**Kick-off: pneumatic rotary indexing table with a fixed hollow column**

Builders of small dial assembly machines want an air-driven table that carries fixtures from station to station around a fixed column. The column holds their sensors and handling units and takes the cables down through the middle. We expect to sell 300 a year.

**Motion and load**
- Six stations, clockwise from above, 40 steps a minute with a 6 kg dial of 0.035 kg m².
- At least 10 Nm at the plate after friction, at 6 bar. The dial arrives without a knock, and its speed is adjustable from outside.
- At a station it holds 25 Nm, repeats within 0.1 mm on a 160 mm circle, and stays put if the air fails.
- At rest it bears 15 kN centred on the axis, or a tilting moment of 200 Nm.

**Column**
- 35 h7 for existing clamp blocks, at least 230 mm above the plate, with a clear passage of 18 mm.
- It gives no more than 0.1 mm at the top under 50 N sideways.

**Room**
- Within 230 x 230 mm including everything fixed to it, plate face no more than 75 mm above the bed, 12 kg at most with the column.

**Air and signals**
- Filtered, dry air, 6 bar normal, 8 bar maximum; no more than 80 cm³ swept per cycle.
- One external 5/2 valve works it, through G1/8 ports. "Locked" must be reported electrically (M8 three-pole plug) and as an air signal.

**Interfaces**
- Bed: four M6 screws on a 155 mm square.
- Dial: six M6 threads and two 6 H7 dowel holes on a 160 mm circle.

It works indoors, among dust and fine swarf.

We are a machine shop working in small batches. There is no money for patterns or dies, and two fitters assemble with hand tools.

The designer's answer:

**Turning 60 degrees inside a flat box**

The column takes the middle, so everything that moves has to go round it. The plate may sit 75 mm above the bed at most, which leaves little height for a drive, an indexing element and a lock.

I first try a vane turning about the hub. With 20 mm of height, radii of 18 and 52 mm and 6 bar, it gives 0.6 x 20 x (52² − 18²) / 2 = 14.3 Nm before friction. That would fit, but its square corners need moulded seals, and there is no money for dies. A rack in a round bore, tangent to a gear, uses ordinary O-rings.

The gear has 60 teeth of module 1.25, so its pitch radius is 37.5 mm. A 32 mm bore gives 804 mm² x 0.6 = 483 N, or 18.1 Nm. I expect about 13 Nm after friction. A 25 mm bore gives 11.0 Nm before friction and about 8 after it. A 40 mm bore sweeps 99 cm³ out and back, over the 80 allowed. With 32 mm the rack sweeps 63 cm³ and the lock 6, so 69 in all.

The stroke is 39.4 mm: 39.3 for the 60 degrees, plus a little for the pawl's play. The gear pocket opens a window in the bore, 25.5 mm either side of the middle, and no piston seal may touch its edge. I put the seals 47.5 mm from the rack's middle, so at the ends of travel their centres stay 27.7 mm out. Pistons, stroke and caps then make the housing 180 mm square.

**One ring for pushing and locking**

The gear swings to and fro, and the plate must only go forward. A spring-loaded pawl in the gear pushes an index ring from inside, and a lock plunger enters the same ring from outside. Each of the six notches is parallel inside a radius of 38 mm for the pawl and flared beyond it for the plunger. When the plunger seats, it pushes the pawl out of the notch, so the gear can return under a locked plate. The pawl is free about 1.4 mm before the seat.

A parallel plunger needs clearance. With 0.05 mm at a radius of 40, the dial moves 0.1 mm at a radius of 80, which is the whole allowance. A taper takes up the clearance. I choose 10 degrees a side: a much slimmer taper would jam by friction, and a blunt one would be pushed out. 25 Nm at 40 mm is 625 N, and 625 x tan 10° = 110 N outward. The 22 mm lock piston, less its 6 mm tail, gives 211 N at 6 bar, and a spring adds 33 N.

Ring and gear are nitriding steel 31CrMoV9, the pawl is hardened O1, and the lock piston is case-hardened 16MnCr5. The plunger runs in a honed CuSn12 bush with 0.01 to 0.02 mm of play.

**Getting the order right with one valve**

Air at A must unlock before it turns. It reaches the lock directly and the drive cylinder only through a 1.2 mm choke. Air at B must lock before it returns the rack. Over its last 0.9 mm the lock piston opens a small poppet, which lets B through to port Y and to the return side. Y is therefore the air signal for "locked". The piston's tail stands before an 8 mm proximity switch for the electrical one.

A one-way throttle on the front sets the forward speed. Throttling alone would slow the whole swing to soften its end, so a bought damper lies inside the rack. It meets the stop screw 11.3 mm before the end. At 8 bar the air puts in 643 N x 0.0113 m = 7.3 J there, and the dial brings under 0.5 J. Forty steps a minute make about 19 kJ an hour, against the damper's 50.

**Carrying the press load over a hollow bore**

The plate rests on a phosphor bronze ring, 109.7 by 86 mm and 2.5 thick. Less the grease groove in the plate, about 2,700 mm² bear, so 15 kN makes 5.6 N/mm². A needle thrust bearing of this size needs 6 mm with its washers, so the housing would have to grow by 3.5 mm to keep its 7 mm of roof over the drive bore. It would save little: dial, plate and ring weigh about 90 N, and at a friction of 0.15 they cost 0.15 x 90 x 0.049 = 0.7 Nm.

I check that roof at the felt groove, where 6.7 mm remain. 15 kN round a 98 mm circle is 49 N/mm. On an 8 mm lever this bends the section with 52 N/mm², which is little for 7075-T6. Over the lock's bore only 3 mm remain, but just the ring's outer 2 mm reach over it.

Under 200 Nm of tilt the plate pivots on the ring's outer edge and pulls at the centre with 200 / 0.055 = 3.64 kN. A ring nut on the hub takes this. The hub's thread relief, 30.5 outside and 26 inside, sees 18 N/mm² if the pull is centred, and about four times that if the ring hangs on one edge of the nut; both are low for case-hardening steel. The M5 screws, three in the plate and six in the hub, pass on the same pull. Even one alone would stay below the 8 kN of an 8.8 screw.

The column is a C45 tube, 35 by 20 mm. Its foot passes through the hub, and a KM5 nut below pulls its shoulder down on the hub's top. With 50 N at the top the tube bends 0.02 mm, and the hub adds about as much.

**Making 300 a year without patterns**

The housing is milled from 7075 plate, bored, honed and anodised. In steel it would add about 6 kg and break the mass limit. Its air ways are straight drillings, mostly 3 mm, and eleven mouths are closed by a ball and an M5 set screw. Two slanted ways start inside the lock's mouth and need five axes.

The plate is turned and ground on both faces. Hub and lock piston are turned, hardened and ground, so they carry grinding stock. Gear, ring and rack are turned, toothed or notched, then nitrided; the notches are open to a cutter. Caps, pistons, stop screws and ring nut are bar work. The throttle body and sensor holder are milled from bar. Needle bearings, damper, switch, seals, felt, the other screws and column nut are bought.

**Putting it together**

The fitters plug the drillings, press in the guide bush, bond in the thrust ring, and fit felt and hub. The rack goes in with its damper but without pistons. Each piston is then pushed onto its spigot from its own end, so no piston seal crosses the gear window. Gear and pawl follow; a rod through the lock's bore holds the pawl in while the index ring goes on. A shim ground to leave 0.05 mm of play and the ring nut close the stack.

Then come lock piston, spring, cover and sensor sleeve, the poppet and its plug from below, the caps and stops, the plate, the throttle, the switch, and last the column.

**Check against the brief**

- Six stations clockwise: met, six notches 60 degrees apart.
- 40 steps a minute with the full dial: to be tested. I estimate 1.2 s a cycle, against the 1.5 allowed.
- 10 Nm after friction: about 13 expected, to be tested.
- Soft arrival, adjustable speed: throttle and damper are there; the arrival is to be tested.
- 25 Nm locked: met with air on, 244 N against 110. Without air the spring alone holds about 7 Nm before friction.
- Stays put if the air fails: met at a station, within those 7 Nm. If the buyer wants 25 Nm then too, which is still to be asked, the lock spring must exceed 110 N.
- Repeat within 0.1 mm: bush play gives about 0.04 mm at the dial circle and the bearing's 0.015 mm of play up to 0.045 opposite the lock, so 0.085. A looser bearing can break the limit, so the hub must be ground to suit; to be tested.
- 15 kN: met, 5.6 N/mm² on the bronze and 52 in the roof, where 7075-T6 yields above 400. Over the lock's bore it is 5.6 x 2 x 1 / (3² / 6) = 7.5.
- 200 Nm tilt: met for nut, hub and screws; the edge pressure on the bronze, and on the 3 mm roof over the lock's bore when the plate tilts that way, is to be tested.
- Column: 260 mm above the plate and a 20 mm passage, met. Its 35 mm has no h7 in the model yet; the drawing must give it. About 0.04 mm of bending by calculation; the clamped joint is to be tested.
- Outline: at most 203 x 208 mm over switch holder, caps and throttle screws, met. Plate face at 65 mm, met.
- Mass: about 10 kg with the column, met.
- Air: 69 cm³ per cycle, met. 8 bar: to be proved by a pressure test.
- One valve (G1/8 ports), electrical signal (M8 plug), bed (four 6.6 mm holes, 155 mm square) and dial interfaces (six M6, two 6 H7, 160 mm circle): met.
- Air signal: met after a full stroke, but not if the valve changes over in mid-stroke; Y can then report "locked" while the plate is still free. To cure that, Y needs its own valve on the lock.
- Dust and swarf: a felt ring wipes under the plate, but the gear pocket's open 3 mm vent needs a filter; to be tested.

One weak spot I can't accept. If the valve changes over in mid-stroke, air left in the return side can run the plate back with nearly the drive's full force and catch a hand, and through the throttle it reaches Y. The remedy lies outside the table: the valve is external, and a guard has to enclose the dial and fixtures, which are the machine builder's. The assembly instructions therefore allow the table to run only with two things: an interlocked guard that stays locked until the proximity switch, not Y, reports "locked", and a detented 5/2 valve, which keeps its position if the current fails and which the controller leaves on A until the return side is empty. That time is still to be found by test at the slowest throttle setting allowed, within the 1.5 s, and no table is released before it stands in the instructions. The buyer has yet to agree to guard and valve.

Some other weak spots stay open. A few walls beside plug mouths and under the felt fall below the 3 mm I aim for; the pressure test must prove them, or the drillings must move. The sensor sleeve is cut open for the switch, so only a strap 3 mm high carries holder, switch and cable, and a hard knock can bend it. It needs a cover plate before release.

design.py (build123d, millimetres) builds the pieces and their assembly, and ends with product, the parts list, where each made piece names the folder of its shop programs. Its other words: bodies: what moves as one, the first standing still; joins: how the copies of a body hold; joints: a tree, each at 0 in the pose drawn; after: joints that move first; holds_by: the pair that keeps a setting, or hand, or load; flexible: thin and springy; stops: copies that meet at the end of a range; couples: gears, screws, belts and cables; followers: pushed along until they touch; springs: their two ends; order: each copy with the way it comes from, and how far; show: about six seconds of the product at work; stands: false if it is held, hung or bolted down; mounted: what a wall, door or bench holds; pushed: stays until it is moved on; carries: the load of its use; yearly: how many are made in a year; spec: the ratings, loads, sizes and flows of such a product; tolerances: datums, sizes and fits that matter, by piece. Part 1 of 2:

FILE: design.py
"""Pneumatic rotary indexing table, six stations clockwise, with a fixed hollow column.

Air at A draws the lock piston and drives rack, pinion, pawl, index ring and plate on by one station.
Air at B seats the lock piston, which pushes the pawl out of its notch and only then opens the sequence valve:
that lets B on to the signal port Y and returns the rack.
"""
from math import acos, asin, atan2, cos, degrees, dist, pi, radians, sin, sqrt, tan

from build123d import *


G18, G18_PITCH, G18_CORE = 9.73, 0.907, 8.8  # ISO 228 G1/8
POINT = tan(radians(31))  # slope of a drill's point
FIT = 0.03  # off the shaft of a close fit
SEAL_W, SEAL_DEEP, SEAL_LEAD = 2, 2.5, 0.3  # for a 1.5 cord: the groove's width, its depth on the diameter, the seat's lead-in
LEAD_IN = 0.5 / tan(radians(30))  # length of the cone that leads a seal into its bore
UP, DOWN, RIGHT, LEFT, BACK, FRONT = (0, 0, 1), (0, 0, -1), (1, 0, 0), (-1, 0, 0), (0, 1, 0), (0, -1, 0)


def steps(z, *rows, inside=False):
    """Section (d, z) of a stepped round from z upward. A row: d, its end, chamfers at its start and end."""
    points, side = [], 2 if inside else -2
    for d, end, *chamfers in rows:
        a, b = (*chamfers, 0, 0)[:2]
        points += [(d + side * a, z), (d, z + a), (d, end - b), (d + side * b, end)]
        z = end
    return list(dict.fromkeys((round(d, 6), round(z, 6)) for d, z in points))


def drilled(*drills):
    """Section (d, depth) that drills (d, depth) leave, the largest first."""
    points = [(drills[0][0], 0)]
    for (d, depth), (after, _) in zip(drills, [*drills[1:], (0, 0)]):
        points += [(d, depth), (after, depth + (d - after) / 2 * POINT)]
    return points


def widened(d, depth, section):
    """A hole's section with a counterbore or thread at its mouth."""
    return [(d, 0), (d, depth), (section[0][0], depth), *section[1:]]


def polar(r, *angles):
    return [(r * cos(radians(a)), r * sin(radians(a))) for a in angles]


def hex_corners(af):
    return polar(af / sqrt(3), *range(0, 360, 60))


def towards(mouth, end):
    """Mouth, direction and depth of a slanted drilling."""
    depth = dist(mouth, end)
    return mouth, tuple((b - a) / depth for a, b in zip(mouth, end)), depth


# Housing
SIDE, HEIGHT, EDGE, HOLE_EDGE, MOUTH_EDGE = 180, 50, 0.5, 0.3, 0.2
HALF = SIDE / 2
MOUNTS = [(x, y) for x in (-77.5, 77.5) for y in (-77.5, 77.5)]
MOUNT_D, MOUNT_HEAD = 6.6, (11, 18)  # for ISO 4762 M6
CENTRING = (9, 2.1)  # H7 seats for two centring rings
POCKET_D, FLOOR = 85, 9.5
HUB_SEAT, HUB_SCREWS, HUB_HEAD = 42, polar(31, *range(0, 360, 60)), (10, 5.2)
THRUST_D, THRUST_RING_D, THRUST_BORE, THRUST_T = 110, 109.7, 86, 2.5
GREASE_R, GREASE_D, GREASE_GROOVE = 49, 4, (3, 0.5)  # pockets in the thrust ring, joined by a groove under the plate
GREASE_POCKETS = polar(GREASE_R, *range(0, 360, 45))
FELT_D, FELT, FELT_DEEP = 120, 3, 2.3  # wiper under the plate
NUT_ROOM = (48, 7)  # for a socket spanner on the column nut
CLIP_TAPS, CLIP_TAPPED = [((-77, -HALF, 24), BACK), ((-HALF, -83, 13), RIGHT)], 4.5  # blind M5, for a hose clip or earth strap
LABEL_AT, LABEL, LABEL_DEEP = (64, 24.5), (43, 16), 0.5  # recess for the type label

# Plate
PLATE_D, PLATE_Z, PLATE_TOP, OPENING = 180, 50.5, 65, 50
PLATE_OUT = steps(PLATE_Z, (PLATE_D, PLATE_TOP, 0.5, 0.5))
PLATE_IN = steps(PLATE_Z, (OPENING, PLATE_TOP, 0.5, 0.3), inside=True)
RIM_R, FIXING_R = 80, 31.5
RIM_TAPS, RIM_DOWELS, RIM_D, RIM_SINK = polar(RIM_R, *range(30, 360, 60)), polar(RIM_R, 60, 240), 6, 6.6  # M6 and 6 H7
PLATE_SCREWS, PLATE_HEAD = polar(FIXING_R, 0, 120, 240), (10, 5.7)
DOWEL_AT, DOWEL_D, DOWEL_L = (0, FIXING_R), 5, 14  # the ring's spigot centres the plate, one dowel sets its angle
DOWEL_DEEP, DOWEL_SLIP, DOWEL_TIGHT = 7, DOWEL_D + 0.02, DOWEL_D - 0.02  # loose in the plate, pressed in the index ring
THRUST_Z = PLATE_Z - THRUST_T

# Drive: 483 N at 6 bar on a radius of 37.5 give 18.1 Nm, about 13 after friction
STATIONS, MODULE, TEETH, BACKLASH = 6, 1.25, 60, 0.1
STEP, PITCH_R = 360 / STATIONS, MODULE * TEETH / 2
RACK_X, RACK_Z, BORE = 50, 25, 32
RACK_Y = PITCH_R * radians(STEP) / 2  # at rest
PAWL_PLAY = 0.25  # each side in its notch
STROKE = 2 * RACK_Y + PAWL_PLAY - 0.1  # as the stop screws are set; the plunger's taper centres the ring from 1.4 either side
RACK_END, RACK_D, RACK_GAPS = 44, BORE - 0.3, 19
RACK_LINE = PITCH_R - RACK_X  # the pitch line, from the rack's axis
RACK_RELIEF, RELIEF_RUN, RELIEF_D = (-7.5, 3.5), 68, 16  # corner, length and round ends of the step that clears the index ring
CUP_D, SPIGOT_END, SPIGOT_SEAL = 20, 51.3, 48
SPIGOT_D = CUP_D - 0.15
RACK_OUT = steps(-SPIGOT_END, (SPIGOT_D, -RACK_END, 0.5), (RACK_D, RACK_END, 0.5, 0.5), (SPIGOT_D, SPIGOT_END, 0, 0.5))
RACK_GROOVES = [(CUP_D - SEAL_DEEP, s * SPIGOT_SEAL - SEAL_W / 2, SEAL_W) for s in (1, -1)]

# The damper lies in the rack; its rod meets the front stop screw and brakes the last 11 mm, with 3 to 7 J
DAMPER_D, DAMPER_L, DAMPER_ROD, DAMPER_REACH, DAMPER_STROKE = 14, 67, 4, 15.5, 12

# Piston, from the rack's middle. Each is pushed over its spigot's O-ring from its own end of the bore, and the air keeps it home
PISTON_END, CUP_FLOOR, PISTON_SEAL, PISTON_BAND, BAND_D, BAND_W = 55.5, SPIGOT_END + 0.2, 47.5, 52.3, BORE - 3, 4
ROD_HOLE, PULLER_TAPS = DAMPER_ROD + 0.5, polar(7, 90, 270)  # M3, to draw it out
PISTON_OUT = steps(RACK_END, (RACK_D, PISTON_END, 0.5, 0.3))
PISTON_IN = steps(RACK_END, (CUP_D, CUP_FLOOR, 0.5), (ROD_HOLE, PISTON_END), inside=True)
PISTON_GROOVES = [(BORE - 4.3, PISTON_SEAL - 1.5, 3), (BAND_D, PISTON_BAND - 4.15 / 2, 4.15)]

# Cylinder cap and stop screw; z runs inward from the housing's face
CAP_D, CAP_T, CAP_AF, CAP_BOSS = 40, 3, 15, 9
CAP_THREAD, CAP_L = 34, 13  # M34x1
CAP_OUT = steps(-CAP_BOSS, (17.2, 0, 0.5), (CAP_D - 0.2, CAP_T, 0.3), (CAP_THREAD, CAP_L, 0, 0.7))
CAP_GROOVES = [(CAP_THREAD + 1 - SEAL_DEEP, CAP_T, SEAL_W)]
STOP_THREAD, STOP_TAPPED, STOP_BORE, STOP_HEAD, STOP_L, STOP_SEAL = 10, 15.5, 8, 6, 15.5, 10.7  # M10x1
STOP_OUT = steps(0, (STOP_THREAD, STOP_HEAD, 0.7, 0.5), (STOP_BORE - 0.15, STOP_L, 0, 0.3))
STOP_GROOVE = (STOP_BORE + 2.3, STOP_SEAL - SEAL_W / 2, SEAL_W)  # in the cap
STOP_AF, SOCKET_DEEP, JAM_L = 5, 3.5, 8

# Hub, column and their nuts, at their heights in the product
JOURNAL, HUB_FOOT, FLANGE_D, FLANGE_TOP = 35, 7.5, 73, 15.5
RACE_D = JOURNAL + 0.015  # m5, the needle bearings' inner race, for 0.015 of play
WASHER_D, SHIM_D, WASHER_BORE, WASHER_T = 68, 43, 35.4, 1
RING_TOP, END_PLAY = 55, 0.05  # the shim is ground to give this play
NUT_Z = RING_TOP + WASHER_T + END_PLAY
HUB_THREAD, HUB_TOP, FOOT_D = 32, 61.5, 26  # M32x1
HUB_OUT = steps(HUB_FOOT, (HUB_SEAT - FIT, FLOOR, 0.3), (FLANGE_D, FLANGE_TOP, 0.5, 0.5), (RACE_D, NUT_Z, 0, 0.3), (HUB_THREAD, HUB_TOP, 0, 0.7))
HUB_IN = steps(HUB_FOOT, (FOOT_D, HUB_TOP, 0.5, 0.5), inside=True)
HUB_GROOVES = [(HUB_THREAD - 1.5, NUT_Z, 1.5)]
NUT_D, NUT_H, NUT_SLOT, NUT_SLOTS = 42, 5, (5, 2), range(45, 360, 90)
COLUMN_D, COLUMN_BORE, COLUMN_TOP = 35, 20, 325
FOOT_Z, FOOT_THREAD, FOOT_PITCH, FOOT_FIT, FOOT_NUT = 0.5, 25, 1.5, 11, (38, 7)  # for a DIN 981 KM5 nut
KEY_D, KEY_L, KEY_Z, KEY_SLOT = 3, 5, HUB_TOP - 3, (3.05, 4.8)  # a pin in the foot stands in a slot of the hub
COLUMN_OUT = steps(FOOT_Z, (FOOT_THREAD, FOOT_FIT, 0.7), (FOOT_D - FIT, HUB_TOP, 0.2), (COLUMN_D, COLUMN_TOP, 0.5, 0.8))
COLUMN_IN = steps(FOOT_Z, (COLUMN_BORE, COLUMN_TOP, 0.5, 0.5), inside=True)
COLUMN_GROOVES = [(FOOT_THREAD - 2.1, FOOT_FIT - 3, 3)]

# Pinion, pawl and index ring
PINION_Z, GEAR_TOP, PINION_TOP, CARRIER_D = FLANGE_TOP + WASHER_T, 27.5, 39.7, 69
CROWN_D, CROWN_BORE, CROWN_Z, CROWN_TOP = 84, 70, 29, 41
NEEDLE_D, NEEDLE_L, PINION_NEEDLE_L, PINION_SEAT = 42, 12, 20, 37  # drawn cups HK3512 and HK3520
NEEDLE_SEAT, NEEDLE_TOP = NEEDLE_D - 0.02, CROWN_TOP + NEEDLE_L  # N6
PINION_OUT = steps(PINION_Z, (2 * (PITCH_R + MODULE), GEAR_TOP), (CARRIER_D, PINION_TOP, 0, 0.3))
PINION_IN = steps(PINION_Z, (NEEDLE_SEAT, PINION_SEAT, 0.5), (JOURNAL + 1, PINION_TOP), inside=True)
RING_OUT = steps(CROWN_Z, (CROWN_D, PLATE_Z, 0.3, 0.5), (OPENING - FIT, RING_TOP, 0, 0.3))
HUB_SEAL_SEAT, HUB_SEAL_LEAD = JOURNAL + 2.6, 0.7  # the hub's seal lies under the shim, behind an ISO 3601-2 lead-in of 20 degrees
RING_IN = [*steps(CROWN_Z, (CROWN_BORE, CROWN_TOP, 0.3), (NEEDLE_SEAT, NEEDLE_TOP, 0.5), (HUB_SEAL_SEAT, RING_TOP - HUB_SEAL_LEAD), inside=True),
           (HUB_SEAL_SEAT + 2 * HUB_SEAL_LEAD * tan(radians(20)), RING_TOP)]
NOTCH_W, NOTCH_R, NOTCH_TOP, TAPER = 8, 38, 40.5, tan(radians(10))  # parallel for the pawl, flared beyond NOTCH_R for the plunger
NOTCH = [(30, NOTCH_W / 2), (NOTCH_R, NOTCH_W / 2), (NOTCH_R + 8, NOTCH_W / 2 + 8 * TAPER)]
PAWL_Z, PAWL_H, PAWL_BACK, PAWL_SHOULDER, GUIDE_W, GUIDE_BACK = 28, 11.5, 28, 34.55, 11, 22.5
GUIDE_CORNER = 3  # a cross slot clears the guide's corners
PAWL_W, PAWL_NOSE = GUIDE_W - 0.1, NOTCH_W - 2 * PAWL_PLAY
PAWL = [(PAWL_BACK, PAWL_W / 2 - 0.3), (PAWL_BACK + 0.3, PAWL_W / 2), (PAWL_SHOULDER, PAWL_W / 2),
        (PAWL_SHOULDER, PAWL_NOSE / 2), (NOTCH_R - 0.4, PAWL_NOSE / 2), (NOTCH_R, PAWL_NOSE / 2 - 0.7)]
PAWL_SPRING_D, PAWL_WIRE, PAWL_SEAT, PAWL_AXIS = 5.2, 0.45, (5.5, 6), PAWL_Z + PAWL_H / 2
PAWL_SPRING_L = PAWL_BACK + PAWL_SEAT[1] - GUIDE_BACK
PAWL_ANGLE = 180 + STEP  # one notch before the lock

# Lock; the piston's z runs outward from its tip, the cover's inward from the housing's face
LOCK_Z, COVER_D, COVER_T, COVER_PINS, COVER_PIN = 34, 30, 3, polar(12, 0, 90, 180, 270), (2.5, 2)
LOCK_BORE, LOCK_FLOOR, LOCK_TIP, LOCK_STROKE, ROD_D, TAIL_D = 22, 37, 33.5, 9, 10, 6  # the pawl is free 1.4 before the seat
LOCK_HEAD, LOCK_SEAL, LOCK_BACK, LOCK_L, LOCK_CAM = 28, 32.25, 35, 68.5, 2
PLUNGER_D, HEAD_D = ROD_D - 0.01, LOCK_BORE - 0.15  # the guide bush is honed to suit
TAIL_NECK = (3, 51.5, 65)  # beyond it the tail's end is the switch's target
NOSE_D = NOTCH_W - 2 * TAPER * (NOTCH_R - LOCK_TIP)
NOSE_L = (PLUNGER_D - NOSE_D) / 2 / TAPER
LOCK_OUT = [(NOSE_D, 0), *steps(NOSE_L, (PLUNGER_D, LOCK_HEAD), (HEAD_D, LOCK_BACK, LOCK_CAM, 0.3),
                                (TAIL_D, TAIL_NECK[1], 0, 1.5), TAIL_NECK[::2], (TAIL_D, LOCK_L, 0, 0.5))]
LOCK_GROOVES = [(18.6, LOCK_SEAL - 1.25, 2.5)]
TIP_GROOVE = (2 * (LOCK_TIP - 1), LOCK_Z - 3.75, 7.5)  # round the pinion: the taper can follow wear 1 deeper
GUIDE_D, GUIDE_L, GUIDE_SEAT, GUIDE_SEAL, ROD_SEAL = 16, 17.5, HALF - LOCK_FLOOR - POCKET_D / 2, 5.5, 14.5
GUIDE_TIGHT, GUIDE_BORE = GUIDE_D + 0.04, ROD_D + 0.025  # before pressing; the seat closes the bore to 10
GUIDE_OUT = steps(0, (GUIDE_TIGHT, GUIDE_SEAT, 0.5), (18, GUIDE_L, 0, 0.3))
GUIDE_IN = steps(0, (GUIDE_BORE, GUIDE_L), inside=True)
GUIDE_GROOVE, ROD_GROOVE = (GUIDE_D - SEAL_DEEP, GUIDE_SEAL - SEAL_W / 2, SEAL_W), (ROD_D + SEAL_DEEP, ROD_SEAL - SEAL_W / 2, SEAL_W)
COVER_THREAD, COVER_L, COVER_STOP = 24, 8, HALF - LOCK_TIP - LOCK_BACK - LOCK_STROKE  # M24x1
COVER_OUT = steps(-COVER_T, (COVER_D, 0, 1), (COVER_THREAD, COVER_L, 0, 0.7), (12, COVER_STOP, 0, 0.5))
COVER_GROOVES = [(COVER_THREAD + 1 - SEAL_DEEP, 0, SEAL_W)]
LOCK_SPRING_D, LOCK_WIRE, SPRING_FLOOR, SPRING_GROOVE = 18, 1.5, 1, 3  # 33 N keep the plunger seated without air
LOCK_SPRING_L = COVER_STOP + LOCK_STROKE - SPRING_FLOOR
SLEEVE_D, SLEEVE_BORE, SLEEVE_SEAT, SLEEVE_L, TAIL_SEAL = 8, TAIL_D + 0.2, 4, 24, 10
COVER_IN = steps(-COVER_T, (SLEEVE_D, SLEEVE_SEAT, 0.3), (SLEEVE_BORE, COVER_STOP), inside=True)
TAIL_GROOVE = (TAIL_D + SEAL_DEEP, TAIL_SEAL - SEAL_W / 2, SEAL_W)
SLEEVE_OUT = steps(0, (SLEEVE_D - FIT, SLEEVE_L, 0.3, 0.3))
SLEEVE_IN = steps(0, (SLEEVE_BORE, SLEEVE_L), inside=True)

# Sequence valve under the lock, at its heights in the product. B and a spring shut it; the lock piston's chamfer
# opens it over the last 0.9 before the seat, and A on its top opens it for the exhaust
POPPET_X, POPPET_BORE, POPPET_LIFT, POPPET_SEAL, POPPET_FOOT = -LOCK_TIP - LOCK_HEAD, 4, 0.9, 18.5, 6.3
CHAMBER_THREAD, CHAMBER_TAPPED, CHAMBER_FLOOR, CHAMBER_TOP, POPPET_SEAT = 24, 7, 5.5, 8.5, 0.2  # M24x1
POPPET_D, POPPET_HEAD, POPPET_NECK, POPPET_STEM = POPPET_BORE - 0.05, 6.2, 2.2, 15
POPPET_THROAT = POPPET_BORE + 1  # the seal passes the cross drilling untouched
POPPET_TOP = LOCK_Z - HEAD_D / 2 + LOCK_CAM - POPPET_D / 2 + EDGE
POPPET_CONE = CHAMBER_TOP + POPPET_SEAT + (POPPET_THROAT - POPPET_NECK) / 2 - POPPET_LIFT
POPPET_OUT = steps(POPPET_FOOT - 1.5, (2.6, POPPET_FOOT, 0.2), (POPPET_HEAD, POPPET_CONE, 0, (POPPET_HEAD - POPPET_NECK) / 2),
                   (POPPET_NECK, POPPET_STEM), (POPPET_D, POPPET_TOP, 0, EDGE))
POPPET_GROOVES = [(POPPET_BORE - 1.7, POPPET_SEAL - 0.65, 1.3)]
CHAMBER = [*steps(0, (CHAMBER_THREAD, CHAMBER_TAPPED), (CHAMBER_THREAD - 1, CHAMBER_TOP), (POPPET_THROAT, POPPET_STEM, POPPET_SEAT), inside=True),
           *steps(POPPET_STEM + LEAD_IN, (POPPET_BORE, POPPET_TOP + 1))]
POPPET_SPRING_D, POPPET_WIRE, POPPET_SPRING_Z = 3.6, 0.4, 1.5
POPPET_SPRING_L = POPPET_FOOT - POPPET_SPRING_Z
POPPET_PLUG_Z, POPPET_PLUG_PINS, FACE_SEAL = 0.3, polar(7.5, 0, 180), 1.15
POPPET_PLUG_OUT = steps(POPPET_PLUG_Z, (CHAMBER_THREAD, CHAMBER_TAPPED - 0.5, 0.6, 0.6), (CHAMBER_THREAD - 1.2, CHAMBER_TOP - FACE_SEAL), (19.2, CHAMBER_TOP))
POPPET_PLUG_HOLES = [(17, CHAMBER_TOP - CHAMBER_FLOOR), (POPPET_SPRING_D + 0.2, CHAMBER_TOP - POPPET_SPRING_Z)]

# Sensor holder and switch, from the lock's axis at the holder's inner face; it is slid to switch 0.5 before the plunger seats
HOLDER_X, HOLDER_W, HOLDER_Y, HOLDER_H, SLIT = -95, 16, (-12, 18), 12, 1
SENSOR, SENSOR_Y, SENSOR_BODY, SENSOR_L, SENSOR_PLUG, SENSOR_GAP = 8, -16.5, 44, 47, 6, 0.5
SENSOR_TOP = -TAIL_D / 2 - SENSOR_GAP
SENSOR_SCREWS, CLAMP_SCREW = [(-SENSOR / 2, -6.5), (-SENSOR / 2, 13.5)], (-13, -8)
CLAMP_HEAD = (6, 3)  # open pocket for the clamp screw's head
WINDOW_W, WINDOW_L, REBATE = 7.5, 9, SENSOR + 0.2  # through it the switch senses the piston's tail
FREE_ZONE, HOLDER_SLIDE = 4.5, 1.5  # IEC 60947-5-2: three sensing distances free of the sleeve
WINDOW_AT, SLEEVE_WINDOW = SLEEVE_SEAT - HALF - HOLDER_X - HOLDER_SLIDE, SENSOR + 2 * HOLDER_SLIDE
WINDOW_DEEP = SLEEVE_D / 2 + SENSOR_TOP + FREE_ZONE

# One-way throttle, from the middle of its top face
THROTTLE, THROTTLE_X, THROTTLE_TOP = (32, 16, 22), -20, 27
THROTTLE_Y = -HALF - THROTTLE[1] / 2
THROTTLE_SCREWS = [(-12, -4.5), (12, -4.5)]
INLET, OUTLET, PORT_SEAL = (6, -14), (-5.5, -8.5), (8, FACE_SEAL)
OUTLET_D, CHECK_BORE, CHECK_CORE, CHECK_DEEP, SEAT_D, VALVE_DEEP = 5, 5, 10, 12.5, 2.5, 9
GLAND_THREAD, GLAND_L, GLAND_AF, GLAND_HEX, NECK_D, GLAND_TOP, GLAND_BORE = 10, 6, 14, 2.5, 12, 9.5, 6.2  # M10x1, M12x1
GLAND_TAPPED, CHECK_TAPPED, CHECK_WAY = GLAND_L + 1.5, CHECK_CORE - 1.5, THROTTLE[0] / 2 + INLET[0] + 2
GLAND_OUT = steps(-GLAND_L, (GLAND_THREAD, 0, 0.7), (16, GLAND_HEX, 0, 0.5), (NECK_D, GLAND_TOP, 0, 0.7))
GLAND_GROOVES = [(GLAND_THREAD + 1 - SEAL_DEEP, -SEAL_W, SEAL_W)]
SEAT_Z = -VALVE_DEEP - (GLAND_THREAD - 1 - SEAT_D) / 2 * POINT
STEM_D, STEM_PITCH, LIFT, STEM_TOP, STEM_SEAL, LOCKNUT_H = 5, 0.5, 1.5, 20, -1.7, 2.5  # set half open
COLLAR_TOP = GLAND_HEX - LIFT
GLAND_IN = steps(-GLAND_L, (GLAND_BORE, GLAND_HEX, 0.3), (STEM_D, GLAND_TOP), inside=True)
NEEDLE_OUT = [(SEAT_D - 0.4, SEAT_Z + LIFT - 2.5), *steps(SEAT_Z + LIFT + 2.5, (SEAT_D + 0.4, -4.5), (GLAND_BORE - 0.1, COLLAR_TOP, 0, 0.15), (STEM_D, STEM_TOP, 0, 0.4))]
NEEDLE_GROOVES = [(GLAND_BORE - 1.6, STEM_SEAL - 0.65, 1.3), (STEM_D - 0.8, COLLAR_TOP, 1.3)]
KNOB_D, KNOB_Z, KNOB_TOP, KNOB_TAPPED, KNOB_CORE = 10, 16, 23, 4.8, 5.8
KNOB_OUT = steps(KNOB_Z, (KNOB_D, KNOB_TOP, 0.5, 0.5))
PLUG_D, PLUG_HEAD, PLUG_L, PLUG_AF, GASKET_T = 14, 3, 8, 5, 1  # head and thread of DIN 908 G1/8
PLUG_OUT = steps(-PLUG_HEAD, (PLUG_D, 0, 0.5), (G18, PLUG_L, 0, 0.7))
PLUG_NOSE, PLUG_SEAT = 10.5, (3.8, 6)  # the valve plug's nose guides the spring and stops the ball
VALVE_PLUG_OUT = [*PLUG_OUT, *steps(PLUG_L, (5.6, PLUG_NOSE, 0, 0.2))]
PLUG_GROOVES = [(8.4, 0, 1.5)]

# Air ways
PORT_A, PORT_B, PORT_Y, PORT_TAPPED, PORT_CORE, PORT_WAY = (-26, 39), (-44, 24), (-61, 9.5), 9, 13, 6
WAY_D, BALL_D, GRUB_TOP, GRUB_L, GRUB_TAPPED, GRUB_CORE = 3, 4, 0.5, 5, 7, 4.2  # ball 4 behind M5x5
BALL_RISE = sqrt(BALL_D**2 - WAY_D**2) / 2  # from its seat to a ball's centre
BALL_DEEP = GRUB_TOP + GRUB_L + BALL_D / 2
GRUB_DEEP = BALL_DEEP + BALL_RISE - (GRUB_CORE - WAY_D) / 2 * POINT
CHECK_BALL = CHECK_DEEP + (CHECK_BORE - WAY_D) / 2 * POINT - BALL_RISE
CHECK_LIFT = CHECK_BALL - (PLUG_NOSE - GASKET_T) - sqrt(BALL_D**2 - PLUG_SEAT[0]**2) / 2
CHECK_SPRING_AT = PLUG_NOSE - GASKET_T - PLUG_SEAT[1]
CHECK_SPRING_D, CHECK_WIRE, CHECK_SPRING_L = 3.6, 0.3, CHECK_BALL - BALL_RISE - CHECK_SPRING_AT
A_X, A_Y, B_X, B_LOCK_X, Y_X, FEED_Y, LOW_Z, END_X, END_Y = -55, 64, -59, -79, -70.5, -69.7, 6, 35, 75
IN_X, IN_Z, OUT_X, OUT_Z = THROTTLE_X + INLET[0], THROTTLE_TOP + INLET[1], THROTTLE_X + OUTLET[0], THROTTLE_TOP + OUTLET[1]
PORTS, PORT_WAYS = [PORT_A, PORT_B, PORT_Y], [(PORT_A, HALF + A_X + 1), (PORT_B, HALF + B_X + 2)]
Y_WAY = towards((Y_X, -HALF - 0.25, IN_Z), (POPPET_X, 0, IN_Z))  # from the sequence valve to port Y
BALL_WAYS = [  # mouth, direction, depth
    Y_WAY,
    ((A_X, -HALF, PORT_A[1]), BACK, HALF + A_Y),  # A through the lock's inner end
    ((A_X, A_Y, HEIGHT), DOWN, HEIGHT - LOW_Z),
    ((-HALF, A_Y, LOW_Z), RIGHT, HALF + END_X),
    ((END_X, HALF, LOW_Z), FRONT, HALF - END_Y),
    ((END_X, END_Y, HEIGHT), DOWN, HEIGHT - LOW_Z),  # into the cylinder's rear end
    ((OUT_X, FEED_Y, HEIGHT), DOWN, HEIGHT - LOW_Z),  # from the throttle
    ((-HALF, FEED_Y, LOW_Z), RIGHT, HALF + END_X),
    ((END_X, -HALF, LOW_Z), BACK, HALF + FEED_Y),
    ((END_X, -END_Y, HEIGHT), DOWN, HEIGHT - LOW_Z),  # into the cylinder's front end
    ((-HALF, 33, PORT_A[1]), RIGHT, HALF + A_X),  # plugged gauge point on A
]
CHOKE_D, CHOKE = 1.2, ((END_X, HALF, LOW_Z), FRONT, HALF - A_Y)  # the lock gets A first, and the rack returns at 0.2 m/s
OPEN_WAYS = [((IN_X, -HALF, IN_Z), BACK, HALF + PORT_Y[0]), ((OUT_X, -HALF, OUT_Z), BACK, HALF + FEED_Y)]
VENT = ((0, HALF, FLOOR + 2.5), FRONT, HALF - POCKET_D / 2)  # vent and drain of the gear pocket
PLAIN_WAYS = [*OPEN_WAYS, ((-HALF, PORT_Y[0], IN_Z - 1), RIGHT, HALF + IN_X), VENT]  # port Y's flat floor starts the way to the throttle
B_SIDE = polar(LOCK_BORE / 2 - 1, degrees(atan2(PORT_B[1] - LOCK_Z, PORT_B[0])))[0]
B_WAYS = [  # drilled through the lock's mouth: to port B, and to the sequence valve
    towards((B_LOCK_X - 1, B_SIDE[0], LOCK_Z + B_SIDE[1]), (B_X, *PORT_B)),
    towards((B_LOCK_X - 1.5, 0, LOCK_Z - LOCK_BORE / 2 + 1), (POPPET_X - 5, 0, CHAMBER_TOP - 1.7)),
]
GREASE_WAY, GREASE_Y, GREASE_Z, NIPPLE_L = 2, 22.5, 44.5, 6
GREASE_ANGLE = 180 - degrees(asin(GREASE_Y / GREASE_R))
GREASE_RISER = (*polar(GREASE_R, GREASE_ANGLE)[0], THRUST_Z)
GREASE_WAYS = [((-HALF, GREASE_Y, GREASE_Z), RIGHT, HALF + GREASE_RISER[0]),  # up into a pocket of the thrust ring
               ((23, HALF, CROWN_Z), FRONT, 54)]  # to the notches, pawl and gear
THROTTLE_TAPS, THROTTLE_TAPPED = [(THROTTLE_X + x, -HALF, THROTTLE_TOP + z) for x, z in THROTTLE_SCREWS], 10.5
CAP_TAPPED, CAP_CORE, COVER_TAPPED, COVER_CORE = CAP_L + 1.5, CAP_L + 3.2, COVER_L + 1.5, 13
CYLINDER_END = [*steps(0, (CAP_D, CAP_T), (CAP_THREAD + 1, CAP_T + SEAL_W, SEAL_LEAD), (CAP_THREAD, CAP_TAPPED), (CAP_THREAD - 1, CAP_CORE), inside=True),
                (BORE, CAP_CORE + LEAD_IN), (BORE, HALF)]
LOCK_CYLINDER = [*steps(0, (COVER_THREAD + 1, SEAL_W, SEAL_LEAD), (COVER_THREAD, COVER_TAPPED), (COVER_THREAD - 1, COVER_CORE), inside=True),
                 *steps(COVER_CORE + LEAD_IN, (LOCK_BORE, LOCK_FLOOR), (GUIDE_D, 50, SEAL_LEAD), inside=True)]
MOUTHS = [  # diameter, direction and places of the housing's mouths whose edges are broken
    *[(5, way, [mouth for mouth, along, *_ in BALL_WAYS + GREASE_WAYS + CLIP_TAPS if along == way]) for way in (DOWN, RIGHT, BACK, FRONT)],
    (5, BACK, [(Y_X, -HALF, IN_Z)]), (WAY_D, FRONT, [VENT[0]]), (G18, RIGHT, [(-HALF, *port) for port in PORTS]),
    (HUB_HEAD[0], UP, [(*place, 0) for place in HUB_SCREWS]),
    (CENTRING[0], UP, [(*place, 0) for place in MOUNTS[1:3]]), (MOUNT_D, UP, [(*place, 0) for place in MOUNTS[::3]]),
    (NUT_ROOM[0], UP, [(0, 0, 0)]), (CHAMBER_THREAD, UP, [(POPPET_X, 0, 0)]),
    (CAP_D, BACK, [(RACK_X, -HALF, RACK_Z)]), (CAP_D, FRONT, [(RACK_X, HALF, RACK_Z)]),
]


def turn(outside, inside=(), grooves=(), mode=Mode.ADD):
    """Revolves a section about z and cuts its grooves (d, z, width)."""
    inside = inside or [(0, outside[0][1]), (0, outside[-1][1])]
    with BuildSketch(Plane.XZ) as section:
        Polygon(*dict.fromkeys((d / 2, z) for d, z in [*outside, *inside[::-1]]), align=None)
        for d, z, width in grooves:
            with Locations((d / 2, z)):
                Rectangle(5, width, align=Align.MIN, mode=Mode.SUBTRACT)
    return revolve(section.sketch, Axis.Z, mode=mode)


def inner_groove(d, z, width):
    turn(steps(z, (d, z + width)), mode=Mode.SUBTRACT)


def face_groove(middle, width, low, high):
    turn(steps(low, (middle + width, high)), steps(low, (middle - width, high)), mode=Mode.SUBTRACT)


def holes(section, way, *mouths):
    with BuildPart() as tool:
        turn(section)
    add([at(mouth, way) * tool.part for mouth in mouths], mode=Mode.SUBTRACT)


def at(point, way):
    across = Vector(UP).cross(Vector(way)) * way[0] if way[0] else RIGHT
    return Location(Plane(point, x_dir=across, z_dir=way))


def level(places, z):
    return [(x, y, z) for x, y in places]


def both_sides(half):
    return [(x, -y) for x, y in half] + half[::-1]


def block(low, high, mode=Mode.SUBTRACT):
    with Locations(low):
        Box(*(Vector(high) - Vector(low)), align=Align.MIN, mode=mode)


def hexagon(af, z, height, flats=False):
    """Cuts a hexagon socket, or spanner flats."""
    with BuildSketch(Plane.XY.offset(z)) as cut:
        if flats:
            Circle(af)
        RegularPolygon(af / 2, 6, major_radius=False, mode=Mode.SUBTRACT if flats else Mode.ADD)
    extrude(cut.sketch, height, mode=Mode.SUBTRACT)


def make_housing():
    with BuildPart() as p:
        block((-HALF, -HALF, 0), (HALF, HALF, HEIGHT), Mode.ADD)
        chamfer(p.edges().filter_by(Axis.Z), EDGE)
        chamfer(p.edges().filter_by(Plane.XY), EDGE)
        holes(steps(0, (THRUST_D, HEIGHT - THRUST_Z), (POCKET_D, HEIGHT - FLOOR), (HUB_SEAT, HEIGHT)), DOWN, (0, 0, HEIGHT))
        holes(steps(0, NUT_ROOM), UP, (0, 0, 0))
        face_groove(FELT_D - FELT, FELT, HEIGHT - FELT_DEEP, HEIGHT)
        holes(steps(0, (*MOUNT_HEAD, HOLE_EDGE), (MOUNT_D, HEIGHT), inside=True), DOWN, *level(MOUNTS, HEIGHT))
        holes(steps(0, CENTRING), UP, *level(MOUNTS[1:3], 0))
        holes(steps(0, HUB_HEAD, (5.5, FLOOR)), UP, *level(HUB_SCREWS, 0))
        holes(CYLINDER_END, BACK, (RACK_X, -HALF, RACK_Z))
        holes(CYLINDER_END, FRONT, (RACK_X, HALF, RACK_Z))
        holes(LOCK_CYLINDER, RIGHT, (-HALF, 0, LOCK_Z))
        holes(CHAMBER, UP, (POPPET_X, 0, 0))
        holes(steps(0, (G18, PORT_TAPPED), (G18_CORE, PORT_CORE)), RIGHT, (-HALF, *PORT_Y))
        for port, depth in PORT_WAYS:
            holes(widened(G18, PORT_TAPPED, drilled((G18_CORE, PORT_CORE), (PORT_WAY, depth))), RIGHT, (-HALF, *port))
        for d, ways in ((WAY_D, BALL_WAYS), (GREASE_WAY, GREASE_WAYS)):
            for mouth, way, depth in ways:
                holes(widened(5, GRUB_TAPPED, drilled((GRUB_CORE, GRUB_DEEP), (d, depth + 2))), way, mouth)
        for mouth, way, depth in PLAIN_WAYS:
            holes(drilled((WAY_D, depth + 2)), way, mouth)
        for d, (mouth, way, depth) in ((CHOKE_D, CHOKE), *((WAY_D, way) for way in B_WAYS)):
            holes(drilled((d, depth)), way, mouth)
        holes(drilled((GREASE_WAY, THRUST_Z - GREASE_Z + 1.5)), DOWN, GREASE_RISER)
        for mouth, way in CLIP_TAPS:
            holes(widened(5, CLIP_TAPPED, drilled((GRUB_CORE, CLIP_TAPPED + 1.5))), way, mouth)
        holes(widened(3, THROTTLE_TAPPED, drilled((2.5, THROTTLE_TAPPED + 1.5))), BACK, *THROTTLE_TAPS)
        with BuildSketch(Plane.YZ.offset(-HALF)), Locations(LABEL_AT):
            SlotOverall(*LABEL)
        extrude(amount=LABEL_DEEP, mode=Mode.SUBTRACT)
        chamfer(p.edges(Select.LAST).group_by(Axis.X)[0], MOUTH_EDGE)
        for d, way, mouths in MOUTHS:
            holes([(d + 2 * MOUTH_EDGE, 0), (d - 2 * MOUTH_EDGE, 2 * MOUTH_EDGE)], way, *mouths)
    return p.part


def make_plate():
    thick = PLATE_TOP - PLATE_Z
    with BuildPart() as p:
        turn(PLATE_OUT, PLATE_IN)
        holes(steps(0, (RIM_D, thick, (RIM_SINK - RIM_D) / 2), inside=True), DOWN, *level(RIM_TAPS + RIM_DOWELS, PLATE_TOP))
        holes(steps(0, (*PLATE_HEAD, HOLE_EDGE), (5.5, thick), inside=True), DOWN, *level(PLATE_SCREWS, PLATE_TOP))
        holes(widened(DOWEL_SLIP, DOWEL_DEEP + 1, drilled((DOWEL_D - 0.2, DOWEL_DEEP + 2))), UP, (*DOWEL_AT, PLATE_Z))
        face_groove(2 * GREASE_R, GREASE_GROOVE[0], PLATE_Z, PLATE_Z + GREASE_GROOVE[1])
        with BuildSketch(Plane.XY.offset(PLATE_Z)):  # spent grease leaves inward
            SlotCenterPoint(((GREASE_R + THRUST_BORE / 2) / 2, 0), (THRUST_BORE / 2, 0), GREASE_GROOVE[0])
        extrude(amount=GREASE_GROOVE[1], mode=Mode.SUBTRACT)
    return p.part


def make_column():
    with BuildPart() as p:
        turn(COLUMN_OUT, COLUMN_IN, COLUMN_GROOVES)
        holes(steps(0, (KEY_D - 0.02, FOOT_D)), BACK, (0, 0, KEY_Z))
    return p.part


def make_hub():
    with BuildPart() as p:
        turn(HUB_OUT, HUB_IN, HUB_GROOVES)
        with Locations(*HUB_SCREWS):
            Hole(5 / 2)
        block((-KEY_SLOT[0] / 2, 0, HUB_TOP - KEY_SLOT[1]), (KEY_SLOT[0] / 2, JOURNAL, HUB_TOP))
    return p.part


def make_ring_nut(d=NUT_D, height=NUT_H, thread=HUB_THREAD):
    with BuildPart() as p:
        turn(steps(0, (d, height, 0, 0.5)), steps(0, (thread, height)))
        with PolarLocations(d / 2, len(NUT_SLOTS), NUT_SLOTS[0]):
            Box(2 * NUT_SLOT[1], NUT_SLOT[0], 2 * height, mode=Mode.SUBTRACT)
    return p.part


def make_tube(d, bore, length):
    with BuildPart() as p:
        turn(steps(0, (d, length)), steps(0, (bore, length)))
    return p.part


def make_thrust_washer():
    return make_tube(WASHER_D, WASHER_BORE, WASHER_T)


def make_shim():
    return make_tube(SHIM_D, WASHER_BORE, WASHER_T)


def make_thrust_ring():
    with BuildPart() as p:
        turn(steps(0, (THRUST_RING_D, THRUST_T)), steps(0, (THRUST_BORE, THRUST_T)))
        with Locations(*GREASE_POCKETS):
            Hole(GREASE_D / 2)
    return p.part


def flank(r):
    """The point at radius r on a 20 degree involute, beside a gap that lies on +x."""
    pressure = radians(20)
    roll = acos(PITCH_R * cos(pressure) / r)
    half_gap = (pi * MODULE / 2 + BACKLASH) / (2 * PITCH_R) + tan(roll) - roll - tan(pressure) + pressure
    return polar(r, degrees(half_gap))[0]


def make_pinion():
    gap = both_sides([flank(PITCH_R + k * MODULE) for k in (-1.25, 0, 1.1)])
    with BuildPart() as p:
        turn(PINION_OUT, PINION_IN, [TIP_GROOVE])
        with BuildSketch(mode=Mode.PRIVATE) as tooth_gap:
            with BuildLine():
                ThreePointArc(*gap[:3])
                Line(*gap[2:4])
                ThreePointArc(*gap[3:])
                Line(gap[5], gap[0])
            make_face()
        with BuildSketch(), PolarLocations(0, TEETH, 180 / TEETH):
            add(tooth_gap.sketch)
        extrude(amount=GEAR_TOP, mode=Mode.SUBTRACT)
        with BuildSketch(Plane.XY.offset(PAWL_Z)), Locations((GUIDE_BACK + GUIDE_CORNER / 2, 0)):
            Rectangle(20, GUIDE_W, align=(Align.MIN, Align.CENTER))
            SlotCenterToCenter(GUIDE_W, GUIDE_CORNER, rotation=90)
        extrude(amount=PINION_TOP - PAWL_Z, mode=Mode.SUBTRACT)
    return p.part


def make_pawl():
    with BuildPart() as p:
        with BuildSketch(Plane.XY.offset(PAWL_Z)):
            Polygon(*both_sides(PAWL), align=None)
        extrude(amount=PAWL_H)
        holes(steps(0, PAWL_SEAT), RIGHT, (PAWL_BACK, 0, PAWL_AXIS))
    return p.part


def make_pawl_spring():
    return make_tube(PAWL_SPRING_D, PAWL_SPRING_D - 2 * PAWL_WIRE, PAWL_SPRING_L)


def make_index_ring():
    with BuildPart() as p:
        turn(RING_OUT, RING_IN)
        with BuildSketch(), PolarLocations(0, STATIONS):
            Polygon(*both_sides(NOTCH), align=None)
        extrude(amount=NOTCH_TOP, mode=Mode.SUBTRACT)
        holes(steps(0, (5, PLATE_Z - CROWN_TOP)), DOWN, *level(PLATE_SCREWS, PLATE_Z))
        holes(steps(0, (DOWEL_TIGHT, PLATE_Z - CROWN_TOP)), DOWN, (*DOWEL_AT, PLATE_Z))
    return p.part


def make_rack():
    tip, depth = RACK_LINE - MODULE, 2.25 * MODULE
    with BuildPart() as p:
        turn(RACK_OUT, grooves=RACK_GROOVES)
        holes(steps(0, (DAMPER_D, DAMPER_L)), DOWN, (0, 0, SPIGOT_END))
        block((-BORE, -BORE, -RACK_END), (tip, BORE, RACK_END))
        with BuildSketch(Plane.XZ.offset(-RACK_RELIEF[1])), Locations((RACK_RELIEF[0] - RELIEF_D / 2, 0)):
            SlotCenterToCenter(RELIEF_RUN, RELIEF_D, rotation=90)
        extrude(amount=-BORE, mode=Mode.SUBTRACT)
        with BuildSketch(Plane.XZ), Locations((tip + depth / 2, 0)), GridLocations(0, pi * MODULE, 1, RACK_GAPS):
            Trapezoid(MODULE * (pi / 2 + 2 * tan(radians(20))), depth, 70, rotation=-90)
        extrude(amount=BORE, both=True, mode=Mode.SUBTRACT)
    return p.part


def make_piston():
    with BuildPart() as p:
        turn(PISTON_OUT, PISTON_IN, PISTON_GROOVES)
        with Locations(*PULLER_TAPS):
            Hole(3 / 2, PISTON_END)
    return p.part


def make_cylinder_cap():
    with BuildPart() as p:
        turn(CAP_OUT, grooves=CAP_GROOVES)
        hexagon(CAP_AF, -CAP_BOSS, CAP_BOSS, flats=True)
        holes(widened(STOP_THREAD, STOP_TAPPED, drilled((STOP_THREAD - 1, STOP_TAPPED + 1.5), (STOP_BORE, CAP_BOSS + CAP_L))), UP, (0, 0, -CAP_BOSS))
        inner_groove(*STOP_GROOVE)
    return p.part


def socket(af, z):
    holes(drilled((af, SOCKET_DEEP + 0.5)), UP, (0, 0, z))
    hexagon(af + 0.05, z, SOCKET_DEEP)


def make_stop_screw():
    with BuildPart() as p:
        turn(STOP_OUT)
        socket(STOP_AF, 0)
    return p.part


def make_lock_piston():
    with BuildPart() as p:
        turn(LOCK_OUT, grooves=LOCK_GROOVES)
    return p.part


def make_guide_bush():
    with BuildPart() as p:
        turn(GUIDE_OUT, GUIDE_IN, [GUIDE_GROOVE])
        inner_groove(*ROD_GROOVE)
    return p.part


def make_lock_cover():
    with BuildPart() as p:
        turn(COVER_OUT, COVER_IN, COVER_GROOVES)
        inner_groove(*TAIL_GROOVE)
        face_groove(LOCK_SPRING_D - LOCK_WIRE, SPRING_GROOVE, SPRING_FLOOR, COVER_L)
        holes(steps(0, COVER_PIN), UP, *level(COVER_PINS, -COVER_T))
    return p.part


def make_lock_spring():
    return make_tube(LOCK_SPRING_D, LOCK_SPRING_D - 2 * LOCK_WIRE, LOCK_SPRING_L)


def make_poppet():
    with BuildPart() as p:
        turn(POPPET_OUT, grooves=POPPET_GROOVES)
    return p.part


def make_poppet_spring():
    return make_tube(POPPET_SPRING_D, POPPET_SPRING_D - 2 * POPPET_WIRE, POPPET_SPRING_L)


def make_poppet_plug():
    with BuildPart() as p:
        turn(POPPET_PLUG_OUT)
        holes(steps(0, *POPPET_PLUG_HOLES), DOWN, (0, 0, CHAMBER_TOP))
        holes(steps(0, COVER_PIN), UP, *level(POPPET_PLUG_PINS, POPPET_PLUG_Z))
    return p.part


def make_sensor_sleeve():
    with BuildPart() as p:
        turn(SLEEVE_OUT, SLEEVE_IN)
        block((-SLEEVE_D, SLEEVE_D / 2 - WINDOW_DEEP, WINDOW_AT), (SLEEVE_D, SLEEVE_D, WINDOW_AT + SLEEVE_WINDOW))
    return p.part


def make_sensor_holder():
    near, far = HOLDER_Y
    bottom = -HOLDER_H / 2
    with BuildPart() as p:
        block((-HOLDER_W, near, bottom), (0, far, -bottom), Mode.ADD)
        chamfer(p.edges().filter_by(Axis.Z), EDGE)
        chamfer(p.edges().group_by(Axis.Z)[-1], EDGE)
        holes(steps(0, (SLEEVE_D, HOLDER_W)), LEFT, (0, 0, 0))
        block((-REBATE, near, bottom), (0, far, SENSOR_TOP))
        with BuildSketch():
            RectangleRounded(2 * WINDOW_L, WINDOW_W, 1.5)
        extrude(amount=bottom, mode=Mode.SUBTRACT)
        block((-HOLDER_W, near, -SLIT / 2), (0, 0, SLIT / 2))
        with BuildSketch(Plane.XY.offset(bottom)):
            SlotCenterPoint((-HOLDER_W, CLAMP_SCREW[1]), CLAMP_SCREW, CLAMP_HEAD[0])
        extrude(amount=CLAMP_HEAD[1], mode=Mode.SUBTRACT)
        holes(steps(0, (3, HOLDER_H)), UP, (*SENSOR_SCREWS[1], bottom))
        holes(steps(0, (3, -bottom), (3.4, HOLDER_H)), UP, (*SENSOR_SCREWS[0], bottom))
        holes(steps(0, (3.4, -bottom), (3, HOLDER_H)), UP, (*CLAMP_SCREW, bottom))
    return p.part


def make_throttle_body():
    x, y, z = THROTTLE[0] / 2, THROTTLE[1] / 2, THROTTLE[2]
    valve = drilled((GLAND_THREAD - 1, VALVE_DEEP), (SEAT_D, -INLET[1]))
    check = drilled((G18_CORE, CHECK_CORE), (CHECK_BORE, CHECK_DEEP), (WAY_D, CHECK_WAY))
    with BuildPart() as p:
        block((-x, -y, -z), (x, y, 0), Mode.ADD)
        holes(widened(GLAND_THREAD, GLAND_TAPPED, valve), DOWN, (0, 0, 0))
        holes(steps(0, (GLAND_THREAD + 1, SEAL_W, SEAL_LEAD), inside=True), DOWN, (0, 0, 0))
        holes(widened(G18, CHECK_TAPPED, check), RIGHT, (-x, 0, INLET[1]))
        holes(widened(*PORT_SEAL, drilled((WAY_D, y + 2))), FRONT, (INLET[0], y, INLET[1]))
        holes(widened(*PORT_SEAL, drilled((OUTLET_D, y + 2))), FRONT, (OUTLET[0], y, OUTLET[1]))
        holes(steps(0, (3.4, 2 * y)), FRONT, *[(u, y, v) for u, v in THROTTLE_SCREWS])
    return p.part


def make_throttle_gland():
    with BuildPart() as p:
        turn(GLAND_OUT, GLAND_IN, GLAND_GROOVES)
        hexagon(GLAND_AF, 0, GLAND_HEX, flats=True)
    return p.part


def make_throttle_needle():
    with BuildPart() as p:
        turn(NEEDLE_OUT, grooves=NEEDLE_GROOVES)
    return p.part


def make_throttle_knob():
    with BuildPart() as p:
        turn(KNOB_OUT)
        holes(widened(STEM_D, KNOB_TAPPED, steps(0, (STEM_D - STEM_PITCH, KNOB_CORE))), UP, (0, 0, KNOB_Z))
    return p.part


def make_valve_plug():
    with BuildPart() as p:
        turn(VALVE_PLUG_OUT, grooves=PLUG_GROOVES)
        socket(PLUG_AF, -PLUG_HEAD)
        holes(steps(0, PLUG_SEAT), DOWN, (0, 0, PLUG_NOSE))
    return p.part


def make_check_spring():
    return make_tube(CHECK_SPRING_D, CHECK_SPRING_D - 2 * CHECK_WIRE, CHECK_SPRING_L)


def make_blanking_plug():
    with BuildPart() as p:
        turn(PLUG_OUT)
        hexagon(PLUG_AF, -PLUG_HEAD, 5)
    return p.part


def make_proximity_switch():
    """8 x 8 x 44 and an M8 plug, along z; it senses on its side, between the screws."""
    with BuildPart() as p:
        block((-SENSOR / 2, -SENSOR / 2, 0), (SENSOR / 2, SENSOR / 2, SENSOR_BODY), Mode.ADD)
        chamfer(p.edges(), 0.4)
        turn(steps(SENSOR_BODY, (7, SENSOR_L), (SENSOR, SENSOR_L + SENSOR_PLUG, 0.5, 0.5)))
        holes(steps(0, (5.6, 6)), DOWN, (0, 0, SENSOR_L + SENSOR_PLUG))
        holes(steps(0, (3.2, SENSOR)), BACK, *[(0, -SENSOR / 2, y - SENSOR_Y) for _, y in SENSOR_SCREWS])
    return p.part


def make_cap_screw(d, length):
    head, key = {3: (5.5, 2.5), 5: (8.5, 4)}[d]  # ISO 4762
    with BuildPart() as p:
        turn(steps(-length, (d, 0, 0.12 * d), (head, d, 0, 0.1 * d)))
        hexagon(key, d, -0.55 * d)
    return p.part


def make_set_screw(d, length):
    with BuildPart() as p:
        turn(steps(-length, (d, 0, 0.6)))
        hexagon(d / 2, 0, -0.4 * length)
    return p.part


def make_grease_nipple():
    with BuildPart() as p:
        turn(steps(0, (5, NIPPLE_L, 0, 0.6)))
        holes([(3.5, 0), (1.5, 1)], UP, (0, 0, 0))
        block((-3, -0.4, 0), (3, 0.4, 0.6))
    return p.part


def make_damper():
    with BuildPart() as p:
        turn(steps(-DAMPER_L, (DAMPER_D - 0.1, 0, 0.5, 0.5)))
        holes(steps(0, (DAMPER_ROD + FIT, 2 * DAMPER_STROKE)), DOWN, (0, 0, 0))
    return p.part


def make_locknut():
    with BuildPart() as p:
        turn(steps(0, (9.2, LOCKNUT_H, 0.5, 0.5)), steps(0, (STEM_D, LOCKNUT_H)))  # ISO 4035 M5
        hexagon(8, 0, LOCKNUT_H, flats=True)
    return p.part


def make_guide_band():
    with BuildPart() as p:
        add(make_tube(BORE - 0.04, BAND_D, BAND_W))
        block((-1, 0, 0), (1, BORE, BAND_W))
    return p.part


def make_needle_bearing(length):
    with BuildPart() as p:
        turn(steps(-length, (NEEDLE_D, 0, 0.6, 0.6)), steps(-length, (JOURNAL + 0.03, 0)))  # F8 under the needles; cup and needles as one
    return p.part


def make_pin(d, length):
    with BuildPart() as p:
        turn(steps(0, (d, length, d / 10, d / 10)))
    return p.part


def make_o_ring(bore, cord):
    with BuildPart() as p:
        Torus((bore + cord) / 2, cord / 2)
    return p.part


def make_ball():
    with BuildPart() as p:
        Sphere(BALL_D / 2)
    return p.part


O_RINGS = {"Piston seal": (27.5, 2.5), "Cap seal": (32.5, 1.5), "Spigot seal": (17.5, 1.5), "Stop seal": (7.5, 1.5),
           "Lock seal": (18.5, 2), "Rod seal": (10, 1.5), "Cover seal": (22.5, 1.5), "Tail seal": (6, 1.5),
           "Poppet seal": (2.2, 1), "Plug seal": (19.5, 1.5), "Hub seal": (35, 1.5), "Guide seal": (13.5, 1.5),
           "Port seal": (5, 1.5), "Gland seal": (8.5, 1.5), "Needle seal": (4.5, 1)}

if __name__ == "__main__":
    seal = {name: make_o_ring(*size) for name, size in O_RINGS.items()}
    ball, grub, jam, nipple, washer = make_ball(), make_set_screw(5, GRUB_L), make_set_screw(STOP_THREAD, JAM_L), make_grease_nipple(), make_thrust_washer()
    piston, cap, stop, band, gasket = make_piston(), make_cylinder_cap(), make_stop_screw(), make_guide_band(), make_tube(13.5, 10, GASKET_T)

    hub_screw, plate_screw, throttle_screw, sensor_screw = (make_cap_screw(*size) for size in ((5, 10), (5, 16), (3, 25), (3, 12)))
    rack = at((RACK_X, RACK_Y, RACK_Z), FRONT)
    caps = [at((RACK_X, -HALF, RACK_Z), BACK) * Rot(Z=-15), at((RACK_X, HALF, RACK_Z), FRONT)]
    stops = [at((RACK_X, RACK_Y - STROKE - PISTON_END - STOP_L, RACK_Z), BACK), at((RACK_X, RACK_Y + PISTON_END + STOP_L, RACK_Z), FRONT)]
    carrier, flip, sequence = Rot(Z=PAWL_ANGLE), Rot(X=180), Pos(X=POPPET_X)
    lock, guide, cover = at((-LOCK_TIP, 0, LOCK_Z), LEFT), at((-POCKET_D / 2, 0, LOCK_Z), LEFT), at((-HALF, 0, LOCK_Z), RIGHT)
    holder, throttle = Pos(HOLDER_X, 0, LOCK_Z), Pos(THROTTLE_X, THROTTLE_Y, THROTTLE_TOP)
    check, port_y = throttle * at((-THROTTLE[0] / 2, 0, INLET[1]), RIGHT), at((-HALF, *PORT_Y), RIGHT)
    assembly = Compound(children=[
        Location() * make_housing(),  # Housing-1
        *[at(mouth, way) * Pos(Z=BALL_DEEP) * ball for mouth, way, _ in BALL_WAYS],  # Sealing ball
        *[at(mouth, way) * Pos(Z=GRUB_TOP) * flip * grub for mouth, way, _ in BALL_WAYS],  # Set screw
        *[at(mouth, way) * Pos(Z=GRUB_TOP) * nipple for mouth, way, _ in GREASE_WAYS],  # Grease nipple
        Pos(Z=HEIGHT - FELT_DEEP) * make_tube(FELT_D, FELT_D - 2 * FELT, FELT),  # Felt wiper-1
        Pos(Z=THRUST_Z) * Rot(Z=GREASE_ANGLE) * make_thrust_ring(),  # Thrust ring-1
        Location() * make_hub(),  # Hub-1
        *[at(place, DOWN) * hub_screw for place in level(HUB_SCREWS, HUB_HEAD[1])],  # Hub screw
        rack * make_rack(),  # Rack-1
        rack * Pos(Z=SPIGOT_END) * make_damper(),  # Damper-1
        rack * Pos(Z=SPIGOT_END - DAMPER_STROKE) * make_pin(DAMPER_ROD, DAMPER_STROKE + DAMPER_REACH),  # Damper rod-1
        *[rack * Pos(Z=s * SPIGOT_SEAL) * seal["Spigot seal"] for s in (1, -1)],  # Spigot seal
        *[place * piston for place in (rack, rack * flip)],  # Piston
        *[rack * Pos(Z=s * PISTON_SEAL) * seal["Piston seal"] for s in (1, -1)],  # Piston seal
        *[rack * Pos(Z=s * PISTON_BAND - BAND_W / 2) * band for s in (1, -1)],  # Guide band
        *[place * cap for place in caps],  # Cylinder cap
        *[place * Pos(Z=CAP_T + SEAL_W / 2) * seal["Cap seal"] for place in caps],  # Cap seal
        *[place * stop for place in stops],  # Stop screw
        *[place * Pos(Z=STOP_SEAL) * seal["Stop seal"] for place in caps],  # Stop seal
